**Hand-over after the visit to the switchboard builder**

They build low-voltage distribution boards and need a window-type current transformer: it sits round the supply bar and feeds a billing meter. They fit it before the bars are bolted up, so one bar end is free. Volume is 100,000 a year.

**Electrical**
- 300/5 A, 50 Hz, 5 VA, accuracy class 0.5.
- 660 V system, 720 V at most. Bar to secondary: 8 mm clearance, 14 mm creepage, 3 kV for one minute.
- A fault of 18 kA for one second must not burn it, or reach the meter in full.

**Fit**
- Takes a 30 x 10 mm bar, flat or on edge, or a 20 mm cable. It must not swing round on the bar.
- At most 85 mm wide, because the next phase is close, 50 mm deep along the bar and 110 mm high.
- At most 0.6 kg, as the bar often carries it alone.
- Takes our stock push-in feet: slots 10.5 x 3.6 mm at the face, 15 mm deep, on 44.5 mm centres, 4.2 mm above the base, front and rear.

**Connections**
- Two M4 screw terminals, for wire up to 2.5 mm² (3.7 mm over its insulation) or M4 ring lugs. Fitters tighten to 1.2 N m.
- In service a 12 mm test finger must not reach a terminal.
- The utility seals the connections with 0.8 mm wire and wants to see them without breaking the seal.

**Surroundings**
- Indoor board, bar at up to 80 °C. Plastics must be self-extinguishing (V0).

**Cost**
- Factory cost of 7 euros or less. They buy on price once the class is proven.

The designer's answer:

**What the figures ask for**

The bar is a one-turn primary, so 5 A needs about 300 / 5 = 60 secondary turns. The 5 VA burden is 5 / 5² = 0.2 ohm. With about 0.06 ohm of warm winding, the core must support 5 x 0.26 = 1.3 V. The mechanical loads are 1.2 N m at each terminal and the transformer's own weight on the bar.

**Accuracy from cheap steel**

1. **A closed ring core.** A core with a joint could be wound on a bobbin. But 0.05 mm of air at 0.58 T takes 0.58 x 0.00005 / (4π x 10⁻⁷) = 23 ampere-turns out of a 424 peak. That ruins class 0.5. The bar has a free end, so the core needn't open.

2. **Grain-oriented steel, 61 outside, 48 bore, 27 wide.** The section is 6.5 x 27 = 175 mm², about 168 mm² of it iron. Flux density is 1.3 / (4.44 x 50 x 60 x 0.000168) = 0.58 T. At an estimated 11.4 A/m over a 0.171 m path, the core takes 1.95 of 300 ampere-turns, or 0.65%. Nickel-iron would take less, but costs many times more per kilogram. With about 220 g in each transformer, the 7 euro aim rules it out.

3. **Two windings in parallel, 60 and 59 turns.** Sixty turns alone read about 0.65% low, outside the class. Fifty-nine alone read about 1% high. A closed ring allows only whole turns. Cutting 0.65% to 0.4% with iron takes some 60% more of it: a transformer of more than 0.66 kg, and a case 59 mm deep if the core is widened. Instead, 60 turns of 1.25 mm wire carry most of the current and 59 turns of 0.71 mm carry about 23%. The pair acts as 59.77 turns and gives back 0.38%, which leaves about -0.27%. Together they have 1.62 mm² of copper, at 5 / 1.62 = 3.1 A/mm².

4. **No more iron than this.** At full burden the core saturates a little over three times rated current (1.9 / 0.58), which shields the meter in a fault.

**Getting 720 V through the middle**

5. **A stepped window.** Two crossed slots, 31 x 11, take the bar either way, and a 21 square passes the cable. A round hole would need no larger coil, but the body could turn on the bar.

6. **A lapped tunnel.** The case splits at mid-depth, so a seam runs round the live bar. A butt joint in the 2.5 mm wall gives 2.5 mm of creepage. Instead, a sleeve on the rear half slides 12.5 mm over a 1.1 mm tube on the front half. The path becomes more than 14 mm.

7. **The coil stands off the tunnel.** The finished coil is 68.4 outside, 40.6 bore and 33.5 wide. Four saddles in each half centre it with 0.3 of play, and its bore clears the tunnel's corners by about 1.1. A 46 mm core bore would leave about 0.1, less than that play. Foam pads, 3 thick and squeezed to 2.05, hold the coil endwise without straining the steel.

**Terminals that don't turn**

8. **Terminals on top.** The terminal housing adds 16 mm. At the side it makes 90.5 mm against 85 allowed; in front, 58 against 50. On top the height is 98.

9. **Hexagon posts clamped in the seam.** Posts moulded into the case would have to be soldered there, and would melt their seats. Loose brass posts, 10 across flats, are soldered first and then clamped between the halves. The two upper spigots stop 0.3 short of their seats, so the upper screws pull the halves tight on the hexagons. The jaws are 2.6 thick: 1200 / (6 x 2.6 x 5.77² / 12) = 28 MPa in the plastic. A shelf under each hexagon takes the screwdriver's push.

10. **Unbroken leads.** An open secondary produces dangerous voltage, so the windings' own ends run to the posts with no plug or splice. Each pair has 35 mm of sleeved lead over a 20 mm span, and this slack lets a post find its pocket.

**Closed to fingers, open to the eye**

11. **A clear cover with two hoods.** Wires enter by front ports 4.8 wide. Ring-lug wires use rear arches 5.2 wide, broken out along a 0.4 mm web. Arches 7.5 wide would open to 8.5 at the rim and let a finger's tip in toward the lug. The cover comes down over the connected wire, so an arch has to pass only the wire, 3.7, and not the ring. The widest opening is then about 6.1 mm, at the rim.

12. **One knurled M3 screw in the trough between the hoods.** It turns freely in a 3.4 hole and pulls on a nut trapped in the seam. Sealing wire passes through its head and the cover's walls, so it can't be undone unseen.

**Making 100,000 a year**

- Case halves: flame-retardant polycarbonate, because the bar is hot and the posts press on it. Injection moulded along the window's axis, with every pocket open to the seam or a face. There are no slides, which serves the cost aim. Outer walls are 2.2, drafts 0.5 to 1 degree on the main walls.
- Cover: clear flame-retardant polycarbonate, injection moulded; it needs a side pin and one slide.
- Core: 0.27 mm strip, wound, tack welded and annealed.
- Core caps: flame-retardant PA6, both from one tool.
- Windings and film wrap: toroidal machines.
- Posts: turned from hexagon brass and tinned for solder.
- Cover screw: cold headed brass, thread rolled.
- Pads and labels: die cut.
- Bought: four 2.9 x 13 thread-forming screws, M4 x 8 terminal screws, plain and spring washers, M3 nut.

**Order of assembly**

1. Close the core in its caps.
2. Wind 60 turns, then 59 the same way round. Wrap, leading both pairs of ends out.
3. Sleeve and tape down the leads. Solder them to the posts in a jig, then stick on the pads.
4. Lay coil and posts in the rear half; seat the nut.
5. Close the front half and drive four screws.
6. Fit the washers and terminal screws.
7. Test resistance, insulation, polarity, ratio and phase. Apply the labels.
8. Fit the cover and its screw.

**Check against the brief**

| Target | Verdict |
|---|---|
| Ratio, 5 VA, class 0.5 | To be tested; estimated -0.27% at rated current. Not yet shown at 5, 20 and 120% of it, nor for phase: at low current the steel takes a larger share, so these errors must be worked out from the strip's curve before release, and if they miss, the core enlarged out of the same 75 g that the bar clamp needs |
| Clearance 8, creepage 14 | Met: over 14 through the lap, about 45 over the front face |
| 3 kV; 18 kA for 1 s | To be tested |
| Bar and cable | Met: 0.5 a side at the narrowest place, the seam |
| No swinging on the bar | Met for the bar: 10 mm in an 11 mm slot. A round cable doesn't key the body, which then needs its feet |
| 85 x 50 x 110 | Met without the bar clamp: 74.5 x 42 x 98, plus 0.1 for a side label. To be checked with it, as 8 of depth are left |
| 0.6 kg | Met by calculation without the bar clamp: 0.525 kg. To be weighed with it, as 75 g are left |
| Carried by the bar alone | Missed: nothing grips the bar, as the open point says |
| Stock feet | Met: slots in both faces, 10.5 x 3.6 and 15 deep, on 44.5 centres, 4.2 above the base |
| M4, wire or lugs | Met: M4 threads, and 3.7 wire through 4.8 ports; lugs only with their wire through the rear arches, 5.2 wide |
| 1.2 N m | To be tested; 28 MPa calculated in the jaws |
| 12 mm finger | Met with the arches closed: the ports are 5.5 at their widest. Met by calculation with a lug's wire in a rear arch: the space under the wire is 5.8 wide, and the finger's tip, rounded to a 4 mm radius, sinks 4 - √(4² - 2.9²) = 1.2 into it, less than the 1.5 wall. To be tested with a lug, and with an arch broken out but left empty |
| Sealed and visible | Met: 1.6 holes for 0.8 wire, clear cover. The case screws carry no wire seal; labels stuck across the seam show if the case was opened |
| 80 °C bar | To be tested; own heating adds about 1.6 W / (0.025 m² x 6.5) = 10 K |
| V0 plastics | Met by grade for the mouldings; foam, tape and film to be confirmed |
| 7 euros | Not costed; served by the steel core and slide-free case tools |

**Trade-offs I accept**

- The leads are soldered by hand.
- If the thin winding opens, the meter still reads, but out of class. The resistance test has to catch it before delivery. In service only a new test of ratio or resistance would find it.
- The cover screw comes right out and can be lost.
- Replacing the transformer means freeing a bar end, with the secondary shorted before the meter is disconnected.

**Open point**

Nothing in the window grips the bar. The body can slide along it unless its feet or the bar's own fittings stop it. On a vertical bar it can drop and pull a wire off, which opens the secondary. So the bar can't safely carry it alone, and that need is missed. A clamp, tested for its grip on a bar at 80 °C, must be added before release. Still to be worked out are how it takes the bar both flat and on edge, what it can bear on without the warm plastic creeping loose, and how it fits into the 8 mm and 75 g that are left. The model below doesn't have this clamp yet.

design.py (build123d, millimetres) builds the pieces and their assembly, and ends with product, the parts list, where each made piece names the folder of its shop programs. Its other words: bodies: what moves as one, the first standing still; joins: how the copies of a body hold; joints: a tree, each at 0 in the pose drawn; after: joints that move first; holds_by: the pair that keeps a setting, or hand, or load; order: each copy with the way it comes from, and how far; show: about six seconds of the product at work; comes_out: pulls right out; in_place: wound, tied or threaded where it sits; yearly: how many are made in a year; spec: the ratings, loads, sizes and flows of such a product; tools: tool points with their payload; harnesses: wires and cables with their ends, holds and runs, cut to length.

FILE: design.py
"""Window-type metering current transformer: 300/5 A, 5 VA, class 0.5, 660 V."""
from math import copysign, cos, pi, radians, sin, sqrt, tan

from build123d import *


# Case. Heights count from its base; widths are those at the seam.
CASE_W, CASE_D, CASE_H, CASE_R, EDGE_R = 74.5, 42, 82, 2.5, 0.8
PLINTH_W, PLINTH_D, PLINTH_TOP = 57.5, 30.5, 85.5
BLOCK_W, BLOCK_D, BLOCK_TOP, STEP_R = 27, 26, 90, 0.8
WALL, INNER_R = 2.2, 0.6
DRAFT, BORE_DRAFT, CAP_DRAFT = 1, 0.5, 0.7  # degrees
SEAM = 0.2  # the halves seat on the two lower bosses and on the two posts, and leave this line
LIP_T, LIP_H, LIP_PLAY, LIP_DRAFT = 1, 1.6, 0.2, 3
WINDOW_Z = CASE_H / 2
BAR_W, BAR_T, WINDOW_SQUARE, WINDOW_R = 31, 11, 21, 0.4  # CT window for bar 30x10, flat or on edge
# The rear half's sleeve slides over the front half's tube: over 14 mm of creepage from the bar to the coil's room
TUNNEL_T, TUBE_T, LAP, LAP_PLAY, LEAD_IN = 2.5, 1.1, 12.5, 0.15, 0.3
HOLE_DX, HOLE_DZ, HOLE_D = 63.5, 71, 6.5
BOSS_R, BOSS_FLOOR = 5, 2.5
SPIGOT_D, SPIGOT_H, SOCKET_D = 6, 4, 6.6
CLAMP_GAP = 0.3  # the upper spigots stop short, so that their screws draw the halves tight on the posts
PILOT_D, M3_CLEAR = 2.6, 3.4  # the pilot's mouth: drafted, it averages 0.86 of its screw
SLOT_DX, SLOT_Z, SLOT_W, SLOT_H = 44.5, 4.2, 10.5, 3.6
SLOT_DEPTH, SLOT_WALL = 15, 1.5
CAGE_T, NUT_PLAY = 1.2, 0.1
RECESS_W, RECESS_H, RECESS_Z, RECESS_DEPTH = 42, 12, 73.8, 0.3
FIELDS = [(0, 13, 21, 11.5), (-25, RECESS_Z, 6, 7), (25, RECESS_Z, 6, 7)]  # x, z, width, height of the polarity fields
SEAT_H, COVER_SEAT_D = 0.5, 7  # a flat land on the drafted top
JAW_T, SHELF_T, NECK_PLAY = 2.6, 1.4, 0.15  # the jaws bear 28 MPa on a post's flats at 1.2 N m
RIB_T, RIB_L, RIB_H, SADDLE_W, SADDLE_PLAY = 1.3, 9, 10, 9, 0.3  # they keep the coil off the tunnel

# Terminal post: M4 (ISO 261), for wire to 2.5 mm2 from the front or ring lugs from behind
POST_DX, POST_AF, POST_HEAD, POST_CHAMFER = 43, 10, 3.2, 30
NECK_D, NECK_L, FOOT_D, FOOT_L = 7, 1.6, 9.5, 2.8
PIN_D, PIN_L, COLLAR_D, COLLAR_L = 2.5, 3, 4, 1  # solder turret
M4, M4_PITCH, M4_DRILL, M4_MOUTH = 4, 0.7, 3.3, 4.4
TAP_DEPTH, DRILL_DEPTH, POINT = 8.8, 10, 118  # the tap's lead ends three and a half pitches below the screw

# Cover
COVER_W, COVER_D, COVER_TOP, COVER_WALL, COVER_R = 61, 34, 98, 1.5, 0.8
TROUGH_TOP_W, TROUGH_FLOOR_W, BRIDGE_TOP = 27.5, 24, 96.5
PORT_DX, PORT_W, PORT_TOP = 48, 4.8, 91
ARCH_LEAN = 3  # degrees, where the mould's halves shut on each other
KNOCKOUT_W, KNOCKOUT_TOP = 5.2, 93.5  # scored arches, broken out for ring lugs; they pass the wire but no finger
KNOCKOUT_T, SCORE_W, SCORE_WEB = 1.1, 0.6, 0.4
SEAL_D, SEAL_RISE = 1.6, 1.8  # holes for sealing wire, above the trough's floor

# Cover screw: finger tight (0.15 N m), locked by the sealing wire
KNOB_D, KNOB_H, KNOB_EDGE, KNOB_TURN = 7, 5, 0.5, 35
KNURLS, KNURL_DEPTH, DRIVE_W, DRIVE_DEPTH = 22, 0.2, 0.8, 1.2
M3, M3_PITCH, SHANK_L, TIP = 3, 0.5, 7, 0.4
THREAD_L, BLANK_D = 6, 2.7  # the thread is rolled up from the blank, to two pitches short of the head

# Coil: 1.7 cm2 of iron, 0.58 T at 5 VA, where the core takes about 0.65% of the current. The trim winding is a turn short
# and lies in parallel with the main one. With 23% of the current it makes the pair 59.77 turns, which gives back 0.4%
CORE_OD, CORE_ID, CORE_W = 61, 48, 27
CAP_T, CAP_PLAY, CAP_GAP, CAP_R, CAP_INNER_R = 0.8, 0.3, 0.8, 1.4, 0.4  # the play keeps strain off the core
SECONDARY_A = 5
TURNS, WIRE_D, LAYER = 60, 1.25, 1.35  # one open layer
TRIM_TURNS, TRIM_D, TRIM_LAYER = 59, 0.71, 0.8  # with room to cross the main turns anywhere
WRAP_T = 0.3
END_GAP = 1  # between the first and the last turn
PAD_OD, PAD_ID, PAD_T = CORE_OD, CORE_ID, 3  # double-sided foam tape, drawn free; the case's floor squeezes it 32%

# Leads: the windings' own ends, a main and a trim wire in each silicone-glass sleeve. From S1 (right) both windings go into
# the bore at the front (P1) and advance clockwise, so that current into P1 comes out of S1 and the leads don't cross
MAIN_X, TRIM_X, LIFT_OFF_Y = 2, 4, 12.5  # where the end turns lift off the coil's top
MAIN_RISE, TRIM_RISE = 35, 28  # degrees
SLIT_W, SLIT_L, SLIT_Y = 5, 6, 10.5  # where a pair comes through the wrap
SLEEVE_D, SLEEVE_Y = 3.8, 4  # outside; the sleeve begins so far before the middle of the tape that holds it
BOW_Y = 2.5  # the lead runs straight so far from tape and turret, and a half circle joins the two
TAIL_L, BOW_L = 9, 35  # free lengths, from the windings to the sleeve and from the tape to the turret

LABEL_T, LABEL_R, LABEL_PLAY = 0.1, 1, 0.3
SEAL_LABEL_W, SEAL_LABEL_H = 26, 38
DATA_LABEL_W, DATA_LABEL_D = 24, 22

# Bought parts
NUT_AF, NUT_H = 5.5, 2.4  # ISO 4032 M3
WASHER_OD, WASHER_ID, WASHER_T = 9, 4.3, 0.8  # ISO 7089 M4
SPRING_OD, SPRING_B, SPRING_T, SPRING_SPLIT = 7.6, 1.5, 0.9, 0.3  # DIN 127 B M4
TERMINAL_SCREW_L, CASE_SCREW_D, CASE_SCREW_L = 8, 2.9, 13

# Places that follow
FACE = CASE_D / 2
FLOOR = FACE - WALL
SEAM_PLANE, FACE_PLANE, FLOOR_PLANE = Plane.XZ.offset(SEAM / 2), Plane.XZ.offset(FACE), Plane.XZ.offset(FLOOR)
TIERS = [(CASE_W, CASE_D, 0, CASE_H, CASE_R), (PLINTH_W, PLINTH_D, WINDOW_Z, PLINTH_TOP, STEP_R), (BLOCK_W, BLOCK_D, WINDOW_Z, BLOCK_TOP, STEP_R)]
HOLES = [(x * HOLE_DX / 2, WINDOW_Z + z * HOLE_DZ / 2) for z in (-1, 1) for x in (-1, 1)]
SLOTS = [(x * SLOT_DX / 2, SLOT_Z) for x in (-1, 1)]
POSTS_X = [-POST_DX / 2, POST_DX / 2]
SCREW_SEAT = SPIGOT_H + BOSS_FLOOR
SHELF_TOP = CASE_H - WALL + SHELF_T
POST_TOP = PLINTH_TOP + POST_HEAD
HEX_L = POST_TOP - SHELF_TOP
POST_L = HEX_L + NECK_L + FOOT_L + PIN_L + COLLAR_L
POST_CORNER = POST_AF / 2 / cos(radians(30))
NUT_TOP = BLOCK_TOP - WALL
TROUGH_Z = BLOCK_TOP + SEAT_H + COVER_WALL
CAP_H = (CORE_W - CAP_GAP) / 2 + CAP_T
CAP_SIDE = CAP_PLAY + CAP_T + CAP_H * tan(radians(CAP_DRAFT))
COIL_HALF = CORE_W / 2 + CAP_T + LAYER + TRIM_LAYER + WRAP_T
WINDING_R = CORE_OD / 2 + CAP_SIDE + LAYER
COIL_R = WINDING_R + TRIM_LAYER + WRAP_T
LEAD_X = (MAIN_X + TRIM_X) / 2
HOOK_X, HOOK_Z = (POST_DX + PIN_D) / 2, POST_TOP - POST_L + COLLAR_L + PIN_L / 2
BOW_R = (HOOK_X - LEAD_X) / 2
UP = (Align.CENTER, Align.CENTER, Align.MIN)
DOWN = (Align.CENTER, Align.CENTER, Align.MAX)


def tier(width, bottom, top, radius, inset):
    """One storey of the case's outline, set in from its skin."""
    with BuildSketch() as outline:
        with Locations((0, (bottom + top) / 2)):
            RectangleRounded(width - 2 * inset, top - bottom - 2 * inset, max(radius - inset, min(radius, 2 * INNER_R)))
    return outline.sketch


def storeys(inset, tiers=TIERS):
    """Body, plinth and block of one half, drafted from the seam and set in from the skin."""
    with BuildPart() as stack:
        for width, depth, bottom, top, radius in tiers:
            with BuildPart() as storey:
                with BuildSketch(SEAM_PLANE):
                    add(tier(width, bottom, top, radius, inset))
                extrude(amount=(depth - SEAM) / 2 - inset, taper=DRAFT)
                fillet(storey.faces().sort_by(Axis.Y)[0].edges(), min(INNER_R if inset else EDGE_R, radius / 2))
    return stack.part


def window(grow, radius=0):
    """The stepped window, grown on all sides."""
    with BuildSketch() as outline:
        with Locations((0, WINDOW_Z)):
            for width, height in ((BAR_W, BAR_T), (BAR_T, BAR_W), (WINDOW_SQUARE, WINDOW_SQUARE)):
                if radius:
                    RectangleRounded(width + 2 * grow, height + 2 * grow, radius)
                else:
                    Rectangle(width + 2 * grow, height + 2 * grow)
    return outline.sketch


def tunnel(wall, wide_end, narrow_end):
    """The window with a wall round it, drafted between two depths from the middle"""
    with BuildPart() as prism:
        with BuildSketch(Plane.XZ.offset(wide_end)):
            add(window(wall + abs(wide_end) * tan(radians(BORE_DRAFT)), wall))
        extrude(amount=narrow_end - wide_end, taper=BORE_DRAFT)
    return prism.part


def coil_ribs():
    """Four saddles that centre the coil, each on a rib from a corner boss"""
    bore = COIL_R + SADDLE_PLAY
    with BuildPart() as ribs:
        with BuildSketch():
            Circle(bore + RIB_T)
            with PolarLocations(bore, 4, 45):
                Rectangle(RIB_L, SADDLE_W, mode=Mode.INTERSECT)
                Rectangle(RIB_L, RIB_T, align=(Align.MIN, Align.CENTER))
            Circle(bore, mode=Mode.SUBTRACT)
        extrude(amount=RIB_H, taper=BORE_DRAFT)
        with Locations((0, 0, RIB_H)):
            Cone(bore, bore + LEAD_IN, 2 * LEAD_IN, align=DOWN, mode=Mode.SUBTRACT)
    return Location((0, -FLOOR, WINDOW_Z), (-90, 0, 0)) * ribs.part


def lip(play):
    """The lap joint along the rim; it stops short of bosses, posts and nut"""
    with BuildSketch() as band:
        for inset, mode in ((WALL - LIP_T - play, Mode.ADD), (WALL + play, Mode.SUBTRACT)):
            for width, _, bottom, top, radius in TIERS:
                add(tier(width, bottom, top, radius, inset), mode=mode)
        with Locations(*HOLES):
            Rectangle(2 * (BOSS_R + WALL - play), 2 * (BOSS_R + WALL - play), mode=Mode.SUBTRACT)
        with Locations(*[(x, PLINTH_TOP) for x in POSTS_X]):
            Rectangle(2 * (POST_CORNER + WALL - play), 2 * HEX_L, mode=Mode.SUBTRACT)
        with Locations((0, BLOCK_TOP)):
            Rectangle(NUT_AF + 2 * (CAGE_T + WALL - play), 4 * WALL, mode=Mode.SUBTRACT)
    return band.sketch


def case_form(hole_floor):
    """A case half as it is from outside, with its face toward -y."""
    with BuildPart() as form:
        add(storeys(0))
        # flat seat for the cover
        with Locations((0, 0, BLOCK_TOP + SEAT_H)):
            Cylinder(COVER_SEAT_D / 2, WALL, align=DOWN)
        split(bisect_by=SEAM_PLANE)
        # window, screw holes, foot slots
        with BuildSketch(FACE_PLANE):
            add(window(FACE * tan(radians(BORE_DRAFT))))
        extrude(amount=-FACE, taper=BORE_DRAFT, mode=Mode.SUBTRACT)
        fillet(form.faces().sort_by(Axis.Y)[0].inner_wires()[0].edges(), WINDOW_R)
        with BuildSketch(FACE_PLANE):
            with Locations(*HOLES):
                Circle(HOLE_D / 2)
        extrude(amount=hole_floor - FACE, taper=BORE_DRAFT, mode=Mode.SUBTRACT)
        with BuildSketch(FACE_PLANE):
            with Locations(*SLOTS):
                Rectangle(SLOT_W, SLOT_H)
        extrude(amount=-SLOT_DEPTH, taper=BORE_DRAFT, mode=Mode.SUBTRACT)
        # label recess and polarity fields
        with BuildSketch(FACE_PLANE):
            with Locations((0, RECESS_Z)):
                RectangleRounded(RECESS_W, RECESS_H, LABEL_R)
            for x, z, width, height in FIELDS:
                with Locations((x, z)):
                    Rectangle(width, height)
        extrude(amount=-RECESS_DEPTH, mode=Mode.SUBTRACT)
    return form.part


def case_room():
    """The hollow of a case half, round what stands in it"""
    with BuildPart() as room:
        add(storeys(WALL, TIERS[1:]))
        # a cored box at each post: its roof is the jaw, its shelf is the body's top wall running on
        with BuildSketch(FLOOR_PLANE):
            with Locations(*[(x, PLINTH_TOP) for x in POSTS_X]):
                Rectangle(POST_AF + 2 * WALL, 2 * HEX_L)
        extrude(amount=-FLOOR, taper=BORE_DRAFT, mode=Mode.SUBTRACT)
        with BuildSketch(Plane.XZ):
            with Locations(*[(x, SHELF_TOP) for x in POSTS_X]):
                Rectangle(POST_AF, PLINTH_TOP - JAW_T - SHELF_TOP, align=(Align.CENTER, Align.MIN))
        extrude(amount=PLINTH_D / 2 - WALL, taper=BORE_DRAFT)
        add(storeys(WALL, TIERS[:1]))
        # tunnel, corner bosses, housings of the foot slots
        add(tunnel(TUNNEL_T, FLOOR, 0), mode=Mode.SUBTRACT)
        with BuildSketch(FLOOR_PLANE):
            with Locations(*[(x + copysign(BOSS_R, x), z + copysign(BOSS_R, z - WINDOW_Z)) for x, z in HOLES]):
                RectangleRounded(4 * BOSS_R, 4 * BOSS_R, BOSS_R)
        extrude(amount=-FLOOR, taper=BORE_DRAFT, mode=Mode.SUBTRACT)
        with BuildSketch(FLOOR_PLANE):
            with Locations(*[(x + copysign(WALL, x), z - WALL) for x, z in SLOTS]):
                RectangleRounded(SLOT_W + 2 * (SLOT_WALL + WALL), SLOT_H + 2 * (SLOT_WALL + WALL), SLOT_WALL)
        extrude(amount=WALL - SLOT_DEPTH - SLOT_WALL, taper=BORE_DRAFT, mode=Mode.SUBTRACT)
        fillet(room.faces().sort_by(Axis.Y)[0].inner_wires()[0].edges(), INNER_R)
        add(coil_ribs(), mode=Mode.SUBTRACT)
        # cage for the cover nut: a floor, two cheeks and a stop behind
        cage_w, cage_h, cage_l = NUT_AF + 2 * NUT_PLAY, NUT_H + 2 * NUT_PLAY, BLOCK_D / 2 - WALL
        with BuildSketch(Plane.XZ.offset(cage_l)):
            with Locations((0, NUT_TOP)):
                Rectangle(cage_w + 2 * CAGE_T, 2 * (cage_h + CAGE_T))
        extrude(amount=-cage_l, taper=BORE_DRAFT, mode=Mode.SUBTRACT)
        with BuildSketch(Plane.XZ):
            with Locations((0, NUT_TOP - cage_h / 2)):
                Rectangle(cage_w, cage_h)
        extrude(amount=cage_l, taper=BORE_DRAFT)
        with BuildSketch(Plane.XZ.offset(cage_l)):
            with Locations((0, NUT_TOP - cage_h / 2)):
                Rectangle(CAGE_T, cage_h + CAGE_T)
        extrude(amount=cage_w / 2 / cos(radians(30)) - cage_l, taper=BORE_DRAFT, mode=Mode.SUBTRACT)
        split(bisect_by=SEAM_PLANE)
    return room.part


def case_half(hole_floor):
    """What both halves share: the shell, notched at the seam for the posts and the cover screw."""
    with BuildPart() as half:
        add(case_form(hole_floor))
        add(case_room(), mode=Mode.SUBTRACT)
        with BuildSketch(Plane.XY.offset(SHELF_TOP)):
            with Locations(*[(x, 0) for x in POSTS_X]):
                RegularPolygon(POST_CORNER, 6)
        extrude(amount=HEX_L, mode=Mode.SUBTRACT)
        with Locations(*[(x, 0, SHELF_TOP) for x in POSTS_X]):
            Cylinder(NECK_D / 2 + NECK_PLAY, NECK_L, align=DOWN, mode=Mode.SUBTRACT)
        with Locations((0, 0, TROUGH_Z)):
            Cylinder(M3_CLEAR / 2, SHANK_L + WALL, align=DOWN, mode=Mode.SUBTRACT)
    return half.part


def make_front_case():
    """Rebates take the rear half's tongue and sleeve; the screws lie deep in the corner holes."""
    with BuildPart() as case:
        add(case_half(SCREW_SEAT))
        with BuildSketch(SEAM_PLANE):
            add(lip(LIP_PLAY))
        extrude(amount=LIP_H + LIP_PLAY, mode=Mode.SUBTRACT)
        rebate = LAP + CLAMP_GAP
        add(tunnel(TUNNEL_T + TUBE_T, rebate, 0) - tunnel(TUBE_T, rebate, 0), mode=Mode.SUBTRACT)
        with BuildSketch(Plane.XZ):  # sockets for the rear spigots
            with Locations(*HOLES):
                Circle(SOCKET_D / 2)
        extrude(amount=SPIGOT_H, taper=DRAFT, mode=Mode.SUBTRACT)
        with Locations(Plane.XZ):
            with Locations(*HOLES):
                Hole(M3_CLEAR / 2)
    return case.part


def make_rear_case():
    """The front's outside, with a tongue, the tunnel's sleeve and four spigots that take the screws"""
    with BuildPart() as sleeve:
        add(tunnel(TUNNEL_T, FLOOR, -LAP))
        split(bisect_by=SEAM_PLANE, keep=Keep.BOTTOM)
        add(tunnel(TUBE_T + LAP_PLAY, -LAP, SEAM), mode=Mode.SUBTRACT)
        chamfer(sleeve.faces().sort_by(Axis.Y)[-1].inner_wires()[0].edges(), LEAD_IN)
    with BuildPart() as case:
        add(case_half(BOSS_FLOOR))
        add(sleeve.part)
        with BuildSketch(SEAM_PLANE):
            add(lip(0))
        extrude(amount=-LIP_H - SEAM, taper=LIP_DRAFT)
        for holes, height in ((HOLES[:2], SPIGOT_H), (HOLES[2:], SPIGOT_H - CLAMP_GAP)):
            with BuildSketch(SEAM_PLANE):
                with Locations(*holes):
                    Circle(SPIGOT_D / 2)
            extrude(amount=-height - SEAM / 2, taper=DRAFT)
        with BuildSketch(Plane.XZ.offset(-SPIGOT_H)):
            with Locations(*HOLES):
                Circle(PILOT_D / 2)
        extrude(amount=SPIGOT_H + 2 * BOSS_FLOOR, taper=DRAFT, mode=Mode.SUBTRACT)
    return case.part


def trough(floor, inset=0, radius=0):
    """The section of the dip between the cover's hoods, from a floor up to their top."""
    slope = (TROUGH_TOP_W - TROUGH_FLOOR_W) / 2 / (COVER_TOP - TROUGH_Z)
    top = TROUGH_TOP_W / 2 + inset
    foot = top - slope * (COVER_TOP - floor)
    with BuildSketch() as dip:
        Polygon((-foot, floor), (foot, floor), (top, COVER_TOP), (-top, COVER_TOP), align=None)
        if radius:
            fillet(dip.vertices().group_by(Axis.Y)[0], radius)
    return dip.sketch


def arches(spacing, width, top):
    """Two round-topped openings that rise from the cover's rim."""
    radius, lean = width / 2, radians(ARCH_LEAN)
    x, z = radius * cos(lean), top - radius * (1 - sin(lean))
    foot = x + (z - CASE_H) * tan(lean)
    with BuildSketch() as pair:
        for middle in (-spacing / 2, spacing / 2):
            with BuildLine():
                Polyline((middle - x, z), (middle - foot, CASE_H), (middle + foot, CASE_H), (middle + x, z))
                RadiusArc((middle - x, z), (middle + x, z), radius)
            make_face()
    return pair.sketch


def rear_skin(depth):
    """What lies under the cover's drafted rear face, from this depth inward."""
    with BuildPart() as slab:
        with BuildSketch(Plane.XY.offset(CASE_H)):
            with Locations((0, COVER_D / 2 - depth)):
                Rectangle(COVER_W, 2 * COVER_WALL, align=(Align.CENTER, Align.MAX))
        extrude(amount=COVER_TOP - CASE_H, taper=DRAFT)
    return slab.part


def cover_room():
    """The cover's hollow, round in all its corners, with the two knock-outs that thin its rear wall."""
    with BuildPart() as room:
        with BuildSketch(Plane.XY.offset(CASE_H)):
            Rectangle(COVER_W - 2 * COVER_WALL, COVER_D - 2 * COVER_WALL)
        extrude(amount=COVER_TOP - COVER_WALL - CASE_H, taper=DRAFT)
        with BuildSketch(Plane.XZ):
            add(trough(TROUGH_Z - COVER_WALL, COVER_WALL, COVER_R + COVER_WALL))
        extrude(amount=COVER_D, both=True, mode=Mode.SUBTRACT)
        roofs, walls = room.faces().group_by(Axis.Z)[-1], room.faces().sort_by(Axis.Y)
        corners = {edge for face in (*roofs, walls[0], walls[-1]) for edge in face.edges()}
        fillet([edge for edge in corners if edge.center().Z > CASE_H + COVER_WALL], COVER_R)
        with BuildSketch(Plane.XZ):
            add(arches(POST_DX, KNOCKOUT_W, KNOCKOUT_TOP))
        add(rear_skin(KNOCKOUT_T) & extrude(amount=-COVER_D, mode=Mode.PRIVATE))
    return room.part


def cover_well():
    """The trough between the two walls that bridge it, round in all its corners."""
    bridge_y = COVER_D / 2 - COVER_WALL - (TROUGH_Z - CASE_H) * tan(radians(DRAFT))
    with BuildPart() as well:
        with BuildSketch(Plane.XZ):
            add(trough(TROUGH_Z))
        extrude(amount=COVER_D, both=True)
        with BuildSketch(Plane.YZ):
            with Locations((0, TROUGH_Z)):
                Trapezoid(2 * bridge_y, COVER_TOP - TROUGH_Z, 90 + DRAFT, align=(Align.CENTER, Align.MIN))
        extrude(amount=COVER_W, both=True, mode=Mode.INTERSECT)
        fillet(well.edges() - well.edges().group_by(Axis.Z)[-1], COVER_R)
    return well.part


def make_cover():
    """Two hoods over the terminals; it sits round the plinth, under the knurled screw."""
    with BuildPart() as cover:
        with BuildSketch(Plane.XY.offset(CASE_H)):
            RectangleRounded(COVER_W, COVER_D, COVER_WALL)
        extrude(amount=COVER_TOP - CASE_H, taper=DRAFT)
        # the trough, bridged by the front and rear walls
        with BuildSketch(Plane.XZ):
            add(trough(BRIDGE_TOP))
        extrude(amount=COVER_D, both=True, mode=Mode.SUBTRACT)
        fillet(cover.edges().group_by(Axis.Z)[-1], COVER_R)
        add(cover_well(), mode=Mode.SUBTRACT)
        add(cover_room(), mode=Mode.SUBTRACT)
        # a score round each knock-out
        with BuildSketch(Plane.XZ.offset(-COVER_D / 2)):
            add(arches(POST_DX, KNOCKOUT_W, KNOCKOUT_TOP))
            add(arches(POST_DX, KNOCKOUT_W - 2 * SCORE_W, KNOCKOUT_TOP - SCORE_W), mode=Mode.SUBTRACT)
        add(extrude(amount=COVER_WALL, mode=Mode.PRIVATE) - rear_skin(KNOCKOUT_T - SCORE_WEB), mode=Mode.SUBTRACT)
        # wire ports, seal holes, screw hole
        with BuildSketch(Plane.XZ):
            add(arches(PORT_DX, PORT_W, PORT_TOP))
        extrude(amount=COVER_D, mode=Mode.SUBTRACT)
        with Locations(Location((0, 0, TROUGH_Z + SEAL_RISE), (90, 0, 0))):
            Hole(SEAL_D / 2)
        Hole(M3_CLEAR / 2, COVER_TOP)  # ISO 273 clearance for M3
    return cover.part


def make_cover_screw():
    """Sealing wire passes through its head and through the cover's walls."""
    with BuildPart() as screw:
        Cylinder(KNOB_D / 2, KNOB_H, align=UP)
        fillet(screw.edges().filter_by(GeomType.CIRCLE), KNOB_EDGE)
        with BuildSketch():
            with PolarLocations(KNOB_D / 2, KNURLS):  # straight knurl
                RegularPolygon(KNURL_DEPTH, 4)
        extrude(amount=KNOB_H, mode=Mode.SUBTRACT)
        Cylinder(BLANK_D / 2, SHANK_L, align=DOWN)
        with Locations((0, 0, -SHANK_L)):
            Cylinder(M3 / 2, THREAD_L, align=UP)
        chamfer(screw.faces().sort_by(Axis.Z)[0].edges(), TIP)
        with Locations((0, 0, KNOB_H)):
            Box(KNOB_D, DRIVE_W, DRIVE_DEPTH, align=DOWN, mode=Mode.SUBTRACT)
        with Locations(Location((0, 0, SEAL_RISE), (90, 0, 0))):
            Hole(SEAL_D / 2)
    return screw.part


def post_profile():
    """The post's turned outline as (r, z), from its top at z = 0 down."""
    bevel = (POST_CORNER - POST_AF / 2) * tan(radians(POST_CHAMFER))
    outline, z = [(0, 0), (POST_AF / 2, 0), (POST_CORNER, -bevel), (POST_CORNER, -HEX_L)], -HEX_L
    for d, length in ((NECK_D, NECK_L), (FOOT_D, FOOT_L), (PIN_D, PIN_L), (COLLAR_D, COLLAR_L)):
        outline += [(d / 2, z), (d / 2, z - length)]
        z -= length
    return [*outline, (0, z)]


def drilled(d, depth):
    """A blind hole with its drill point, from z = 0 down."""
    with BuildPart() as hole:
        with BuildSketch(Plane.XZ):
            Polygon((0, 0), (0, -depth - d / 2 / tan(radians(POINT / 2))), (d / 2, -depth), (d / 2, 0), align=None)
        revolve(axis=Axis.Z)
    return hole.part


def make_terminal_post():
    """The case's halves clamp its hexagon, and their shelves lie in its neck; the leads are hooked round its turret and soldered."""
    with BuildPart() as post:
        with BuildSketch(Plane.XZ):
            Polygon(*post_profile(), align=None)
        revolve(axis=Axis.Z)
        with BuildSketch():
            RegularPolygon(POST_CORNER, 6)
        extrude(amount=-POST_L, mode=Mode.INTERSECT)
        add(drilled(M4_DRILL, DRILL_DEPTH), mode=Mode.SUBTRACT)
        CounterSinkHole(M4 / 2, M4_MOUTH / 2, TAP_DEPTH, 90)
    return post.part


def make_core():
    """A ring of wound strip"""
    with BuildPart() as core:
        Cylinder(CORE_OD / 2, CORE_W)
        Hole(CORE_ID / 2)
    return core.part


def make_core_cap():
    """A ring-shaped channel, open toward +z; z = 0 is the face that the core lies on."""
    middle, build = (CORE_OD + CORE_ID) / 4, (CORE_OD - CORE_ID) / 2
    with BuildPart() as cap:
        with BuildSketch(Plane.XZ) as section:
            with Locations((middle, -CAP_T)):
                Trapezoid(build + 2 * CAP_SIDE, CAP_H, 90 + CAP_DRAFT, align=(Align.CENTER, Align.MIN))
            fillet(section.vertices().group_by(Axis.Y)[0], CAP_R)
            with Locations((middle, 0)):
                Trapezoid(build + 2 * (CAP_SIDE - CAP_T), CAP_H, 90 + CAP_DRAFT, align=(Align.CENTER, Align.MIN), mode=Mode.SUBTRACT)
            fillet(section.vertices().group_by(Axis.Y)[1], CAP_INNER_R)
        revolve(axis=Axis.Z)
    return cap.part


def toroid(start, thickness):
    """An even layer round the capped core, beginning so far out from the caps"""
    with BuildPart() as layer:
        with BuildSketch(Plane.XZ):
            with Locations(((CORE_OD + CORE_ID) / 4, 0)):
                for grow, mode in ((start + thickness, Mode.ADD), (start, Mode.SUBTRACT)):
                    RectangleRounded((CORE_OD - CORE_ID) / 2 + 2 * (CAP_SIDE + grow), CORE_W + 2 * (CAP_T + grow), CAP_R + grow, mode=mode)
        revolve(axis=Axis.Z)
    return layer.part


def make_winding():
    """The room that the turns fill, drawn as one shell"""
    with BuildPart() as winding:
        add(toroid(0, LAYER))
        with Locations((0, WINDING_R, 0)):  # the first and the last turn part at the top, between the leads
            Box(END_GAP, 3 * LAYER, END_GAP, mode=Mode.SUBTRACT)
    return winding.part


def make_trim_winding():
    """The room that the turns fill, drawn as one shell"""
    with BuildPart() as winding:
        add(toroid(LAYER, TRIM_LAYER))
        with Locations((0, WINDING_R, 0)):  # its first and last turns stand apart, and the main winding's ends rise between them
            Box(2 * LEAD_X, 3 * TRIM_LAYER, CORE_W, mode=Mode.SUBTRACT)
    return winding.part


def make_coil_wrap():
    with BuildPart() as wrap:
        add(toroid(LAYER + TRIM_LAYER, WRAP_T))
        with Locations(*[(side * LEAD_X, COIL_R, side * SLIT_Y) for side in (-1, 1)]):  # the tape passes on both sides of each lead
            Box(SLIT_W, 2 * TRIM_LAYER, SLIT_L, mode=Mode.SUBTRACT)
    return wrap.part


def ring(outside, bore, thickness):
    with BuildPart() as flat:
        Cylinder(outside / 2, thickness, align=UP)
        Hole(bore / 2)
    return flat.part


def make_coil_pad():
    return ring(PAD_OD, PAD_ID, PAD_T)


def label(width, height, hole=0):
    with BuildPart() as film:
        with BuildSketch():
            RectangleRounded(width, height, LABEL_R)
            if hole:
                Circle(hole / 2, mode=Mode.SUBTRACT)
        extrude(amount=LABEL_T)
    return film.part


def make_rating_label():
    return label(RECESS_W - 2 * LABEL_PLAY, RECESS_H - 2 * LABEL_PLAY)


def make_seal_label():
    return label(SEAL_LABEL_H, SEAL_LABEL_W)


def make_data_label():
    return label(DATA_LABEL_W, DATA_LABEL_D, COVER_SEAT_D + 2 * LABEL_PLAY)


def pan_screw(d, length, head_d, head_h, tip_d, tip_l):
    """A pan head screw with a cross recess."""
    with BuildPart() as screw:
        Cylinder(head_d / 2, head_h, align=UP)
        fillet(screw.faces().sort_by(Axis.Z)[-1].edges(), head_h * 0.55)
        with BuildSketch(Plane.XZ):
            Polygon((0, 0), (0, -length), (tip_d / 2, -length), (d / 2, tip_l - length), (d / 2, 0), align=None)
        revolve(axis=Axis.Z)
        with BuildSketch(Plane.XZ, Plane.YZ):
            Polygon((-d * 0.55, head_h), (-d / 8, head_h / 4), (d / 8, head_h / 4), (d * 0.55, head_h), align=None)
        extrude(amount=d / 8, both=True, mode=Mode.SUBTRACT)
    return screw.part


def make_terminal_screw():
    return pan_screw(M4, TERMINAL_SCREW_L, head_d=7, head_h=2.6, tip_d=3.1, tip_l=0.5)


def make_case_screw():
    return pan_screw(CASE_SCREW_D, CASE_SCREW_L, head_d=5.5, head_h=2.4, tip_d=0.6, tip_l=2.3)


def make_washer():
    return ring(WASHER_OD, WASHER_ID, WASHER_T)


def make_spring_washer():
    with BuildPart() as washer:
        add(ring(SPRING_OD, SPRING_OD - 2 * SPRING_B, SPRING_T))
        with Locations(Location((SPRING_OD / 2, 0, SPRING_T / 2), (30, 0, 0))):
            Box(SPRING_OD / 2, SPRING_SPLIT, 4 * SPRING_T, mode=Mode.SUBTRACT)
    return washer.part


def make_cover_nut():
    with BuildPart() as nut:
        with BuildSketch():
            RegularPolygon(NUT_AF / 2, 6, major_radius=False, rotation=90)
        extrude(amount=NUT_H)
        Hole(M3 / 2)
    return nut.part


if __name__ == "__main__":
    coil = Location((0, 0, WINDOW_Z), (90, 0, 0))
    sides = [coil, coil * Rot(180, 0, 0)]
    cap, pad, post, case_screw = make_core_cap(), make_coil_pad(), make_terminal_post(), make_case_screw()
    washer, spring_washer, terminal_screw = make_washer(), make_spring_washer(), make_terminal_screw()
    assembly = Compound(children=[
        Rot(0, 0, 180) * make_rear_case(),  # Rear case-1
        Location() * make_front_case(),  # Front case-1
        coil * make_core(),  # Core-1
        *[side * Pos(0, 0, -CORE_W / 2) * cap for side in sides],  # Core cap
        coil * make_winding(),  # Winding-1
        coil * make_trim_winding(),  # Trim winding-1
        coil * make_coil_wrap(),  # Coil wrap-1
        *[side * Pos(0, 0, COIL_HALF) * pad for side in sides],  # Coil pad
        *[Pos(x, 0, POST_TOP) * post for x in POSTS_X],  # Terminal post
        *[Pos(x, 0, POST_TOP) * washer for x in POSTS_X],  # Washer
        *[Pos(x, 0, POST_TOP + WASHER_T) * spring_washer for x in POSTS_X],  # Spring washer
        *[Pos(x, 0, POST_TOP + WASHER_T + SPRING_T) * terminal_screw for x in POSTS_X],  # Terminal screw
        Pos(0, 0, NUT_TOP - NUT_H) * make_cover_nut(),  # Cover nut-1
        *[Location((x, -SCREW_SEAT, z), (90, 0, 0)) * case_screw for x, z in HOLES],  # Case screw
        Location((0, RECESS_DEPTH - FACE, RECESS_Z), (90, 0, 0)) * make_rating_label(),  # Rating label-1
        Location((-CASE_W / 2, 0, WINDOW_Z), (0, -90, 0)) * make_seal_label(),  # Seal label-1
        Pos(0, 0, BLOCK_TOP) * make_data_label(),  # Data label-1
        Location() * make_cover(),  # Cover-1
        Location((0, 0, TROUGH_Z), (0, 0, KNOB_TURN)) * make_cover_screw(),  # Cover screw-1
    ])


def wire_amps(d):
    """The two parallel windings share the current by their copper."""
    return round(SECONDARY_A * d ** 2 / (WIRE_D ** 2 + TRIM_D ** 2), 2)


def lead(net, side, post, colour):
    """Like ends of both windings: on along their end turns, taped down on the wrap, then in a slack bow to the post on their side"""
    def place(x, y, z):
        return [side * x, side * y, z]

    def on_coil(x, y, radius):
        return place(x, y, WINDOW_Z + sqrt(radius ** 2 - x ** 2))

    def tail(winding, x, radius, rise):
        return {"on": winding, "by": "lead", "at": on_coil(x, -LIFT_OFF_Y, radius), "out": place(0, cos(radians(rise)), sin(radians(rise)))}

    along = place(0, 1, 0)
    mouth, tape = (on_coil(LEAD_X, y, COIL_R + SLEEVE_D / 2) for y in (-SLEEVE_Y, 0))
    bow = [place(LEAD_X + BOW_R * (1 - cos(radians(a))), BOW_Y + BOW_R * sin(radians(a)), tape[2] + (HOOK_Z - tape[2]) * a / 180)
           for a in range(15, 180, 15)]
    return {"name": f"Lead {net}", "after": post,
            "ends": {"main": tail("Winding-1", MAIN_X, WINDING_R, MAIN_RISE),
                     "trim": tail("Trim winding-1", TRIM_X, WINDING_R + TRIM_LAYER, TRIM_RISE),
                     # stripped and tinned, the wires are hooked on round the turret, one above the other; lead-free solder, rosin flux
                     "turret": {"on": post, "by": "solder", "at": place(HOOK_X, 0, HOOK_Z), "out": along,
                                "row": [0, 0, -1], "pitch": (WIRE_D + TRIM_D) / 2}},
            # one band of glass-cloth tape round the coil's rim holds both leads, so that no pull reaches the end turns
            "holds": {"sleeve": {"at": mouth, "along": along}, "tape": {"by": "tape", "on": "Coil wrap-1", "at": tape, "along": along}},
            "runs": [["main", TAIL_L, "sleeve"], ["trim", TAIL_L, "sleeve"],
                     {"via": ["sleeve", SLEEVE_Y, "tape", BOW_L, *bow, "turret"], "cover": f"{colour} sleeve"}],
            "wires": [[net, f"{end}.1", f"turret.{pin}", f"{pi / 4 * d ** 2:.2f} mm2 enamelled brown", wire_amps(d)]
                      for end, pin, d in (("main", 1, WIRE_D), ("trim", 2, TRIM_D))]}


GREY = "#55595c plastic"
LIFT = 25
UNSCREW, FREE, OPEN = 6 * 360, 10 * 360, 3 * 360  # the cover screw is out of its nut; a terminal screw is out; it takes its wire
AWAY = (LIFT + SHANK_L) / M3_PITCH * 360
product = {
    "name": "Low-voltage window current transformer 300/5 A",
    "yearly": 100000,
    "pieces": {
        "Front case": {"folder": "front_case", "material": "PC V0", "finish": GREY},
        "Rear case": {"folder": "rear_case", "material": "PC V0", "finish": GREY},
        "Core": {"folder": "core", "material": "grain-oriented electrical steel", "finish": "steel"},
        "Core cap": {"folder": "core_cap", "material": "PA6 V0", "finish": "white plastic"},
        "Winding": {"folder": "winding", "material": "copper winding", "finish": "copper"},
        "Trim winding": {"folder": "trim_winding", "material": "copper winding", "finish": "copper"},
        "Coil wrap": {"folder": "coil_wrap", "material": "insulation winding", "finish": "yellow plastic"},
        "Coil pad": {"folder": "coil_pad", "material": "foam", "finish": "black foam"},
        "Terminal post": {"folder": "terminal_post", "material": "brass C360", "finish": "tin",
                          "threads": [{"male": False, "d": M4, "pitch": M4_PITCH, "from": [0, 0, 0], "to": [0, 0, -TAP_DEPTH]}]},
        "Cover": {"folder": "cover", "material": "PC V0", "finish": "clear"},
        "Cover screw": {"folder": "cover_screw", "material": "brass C260", "finish": "nickel",
                        "threads": [{"male": True, "d": M3, "pitch": M3_PITCH, "from": [0, 0, THREAD_L - SHANK_L], "to": [0, 0, -SHANK_L]}]},
        "Rating label": {"folder": "rating_label", "material": "polyester film", "finish": GREY},
        "Seal label": {"folder": "seal_label", "material": "polyester film", "finish": GREY},
        "Data label": {"folder": "data_label", "material": "polyester film", "finish": GREY},
        "Terminal screw": {"bought": f"pan head screw M4x{TERMINAL_SCREW_L}, cross recess, JIS B 1111", "material": "brass", "finish": "nickel", "grams": 1.5,
                           "threads": [{"male": True, "d": M4, "pitch": M4_PITCH, "from": [0, 0, 0], "to": [0, 0, -TERMINAL_SCREW_L]}]},
        "Washer": {"bought": "ISO7089 M4", "finish": "nickel"},
        "Spring washer": {"bought": "spring lock washer M4, DIN 127 B, 4.1 x 7.6 x 0.9", "material": "zinc steel", "finish": "zinc steel", "grams": 0.186},
        "Cover nut": {"bought": "ISO4032 M3"},
        "Case screw": {"bought": f"TAPPING {CASE_SCREW_D}x{CASE_SCREW_L}", "finish": "blackened steel"},
    },
    "bodies": {"case": ["Rear case-1"], "cover": ["Cover-1"], "cover screw": ["Cover screw-1"],
               **{f"{side} screw": [f"Terminal screw-{n}", f"Spring washer-{n}", f"Washer-{n}"] for side, n in (("left", 1), ("right", 2))}},
    # the posts have no join: the two upper case screws clamp them between the halves
    "joins": [["Winding-1", "Core cap-1", "glue"], ["Winding-1", "Core cap-2", "glue"],
              ["Trim winding-1", "Winding-1", "glue"], ["Coil wrap-1", "Trim winding-1", "glue"],
              ["Coil pad-1", "Coil wrap-1", "glue"], ["Coil pad-2", "Coil wrap-1", "glue"],
              ["Coil pad-1", "Front case-1", "glue"], ["Coil pad-2", "Rear case-1", "glue"],
              ["Rating label-1", "Front case-1", "glue"],
              *[[film, half, "glue"] for film in ("Seal label-1", "Data label-1") for half in ("Front case-1", "Rear case-1")]],
    "joints": [
        {"name": "lift", "type": "slide", "on": "case", "moves": "cover", "at": [0, 0, CASE_H], "axis": [0, 0, 1], "range": [0, LIFT],
         "comes_out": True, "holds_by": "hand", "after": {"unscrew": AWAY}},
        {"name": "unscrew", "type": "screw", "on": "case", "moves": "cover screw", "at": [0, 0, TROUGH_Z], "axis": [0, 0, 1],
         "pitch": M3_PITCH, "range": [0, AWAY], "comes_out": True},
        *[{"name": f"{side} terminal", "type": "screw", "on": "case", "moves": f"{side} screw", "at": [x, 0, POST_TOP], "axis": [0, 0, 1],
           "pitch": M4_PITCH, "range": [0, FREE], "comes_out": True, "after": {"unscrew": AWAY, "lift": LIFT}}
          for side, x in zip(("left", "right"), POSTS_X)],
    ],
    # both windings' starts lie in one sleeve and both ends in the other; each pair is soldered to its post's turret.
    # The bar and the two wires to the meter are the installer's.
    "harnesses": [lead("S1", 1, "Terminal post-2", "red"), lead("S2", -1, "Terminal post-1", "blue")],
    "order": [
        {"group": "coil", "steps": [
            {"put": ["Core cap-1"]},
            {"put": ["Core-1"], "from": [0, -1, 0], "travel": 30},
            {"put": ["Core cap-2"], "from": [0, -1, 0], "travel": 30},
            {"put": ["Winding-1"], "in_place": "wound"},
            {"put": ["Trim winding-1"], "in_place": "wound"},
            {"put": ["Coil wrap-1"], "in_place": "wound"},
            # a jig holds the posts in their places while the leads are soldered, away from the plastic case; they then hang on the leads
            {"put": ["Terminal post-1", "Terminal post-2"], "from": [0, -1, 0], "travel": 30},
            {"put": ["Coil pad-1"], "from": [0, -1, 0], "travel": 15},
            {"put": ["Coil pad-2"], "from": [0, 1, 0], "travel": 15}]},
        {"put": ["Rear case-1"]},
        {"put": ["@coil"], "from": [0, -1, 0], "travel": 45},
        {"put": ["Cover nut-1"], "from": [0, -1, 0], "travel": 30},
        {"put": ["Front case-1"], "from": [0, -1, 0], "travel": 40},
        {"put": [f"Case screw-{n}" for n in (1, 2, 3, 4)], "from": [0, -1, 0], "travel": 35},
        {"put": ["Washer-1", "Washer-2"], "from": [0, 0, 1], "travel": 15},
        {"put": ["Spring washer-1", "Spring washer-2"], "from": [0, 0, 1], "travel": 15},
        {"put": ["Terminal screw-1", "Terminal screw-2"], "from": [0, 0, 1], "travel": 20},
        {"put": ["Rating label-1"], "from": [0, -1, 0], "travel": 15},
        {"put": ["Seal label-1"], "from": [-1, 0, 0], "travel": 15},
        {"put": ["Data label-1"], "from": [0, 0, 1], "travel": 15},
        {"put": ["Cover-1"], "from": [0, 0, 1], "travel": 20},
        {"put": ["Cover screw-1"], "from": [0, 0, 1], "travel": 20},
    ],
    "show": [{"move": {"unscrew": UNSCREW}, "seconds": 1.2}, {"move": {"unscrew": AWAY, "lift": LIFT}, "seconds": 0.8},
             {"move": {"left terminal": OPEN, "right terminal": OPEN}, "seconds": 1}, {"move": {"left terminal": 0, "right terminal": 0}, "seconds": 1},
             {"move": {"unscrew": UNSCREW, "lift": 0}, "seconds": 0.8}, {"move": {"unscrew": 0}, "seconds": 1.2}],
    # volts, amps and ka are those of the installer's bar; the terminals carry 5 A at 1 V. Bar, feet and bar clamp are not part of it.
    "spec": {"volts": 660, "amps": 300, "hz": 50, "ka": 18, "watts_lost": 1.6, "cooling": "AN", "ip": 20, "grams": 525,
             "size": [CASE_W, CASE_D, COVER_TOP],
             "mates": [["Front case-1", "CT window 30", [0, -FACE, WINDOW_Z], [0, 1, 0]], ["Terminal post-1", "M4"], ["Terminal post-2", "M4"]],
             "loads": [{"joint": "left terminal", "newton_metres": 1.2}],
             "swap": {"pull": [0, -1, 0], "grip": "Front case-1", "live": False, "tools": True}},
}
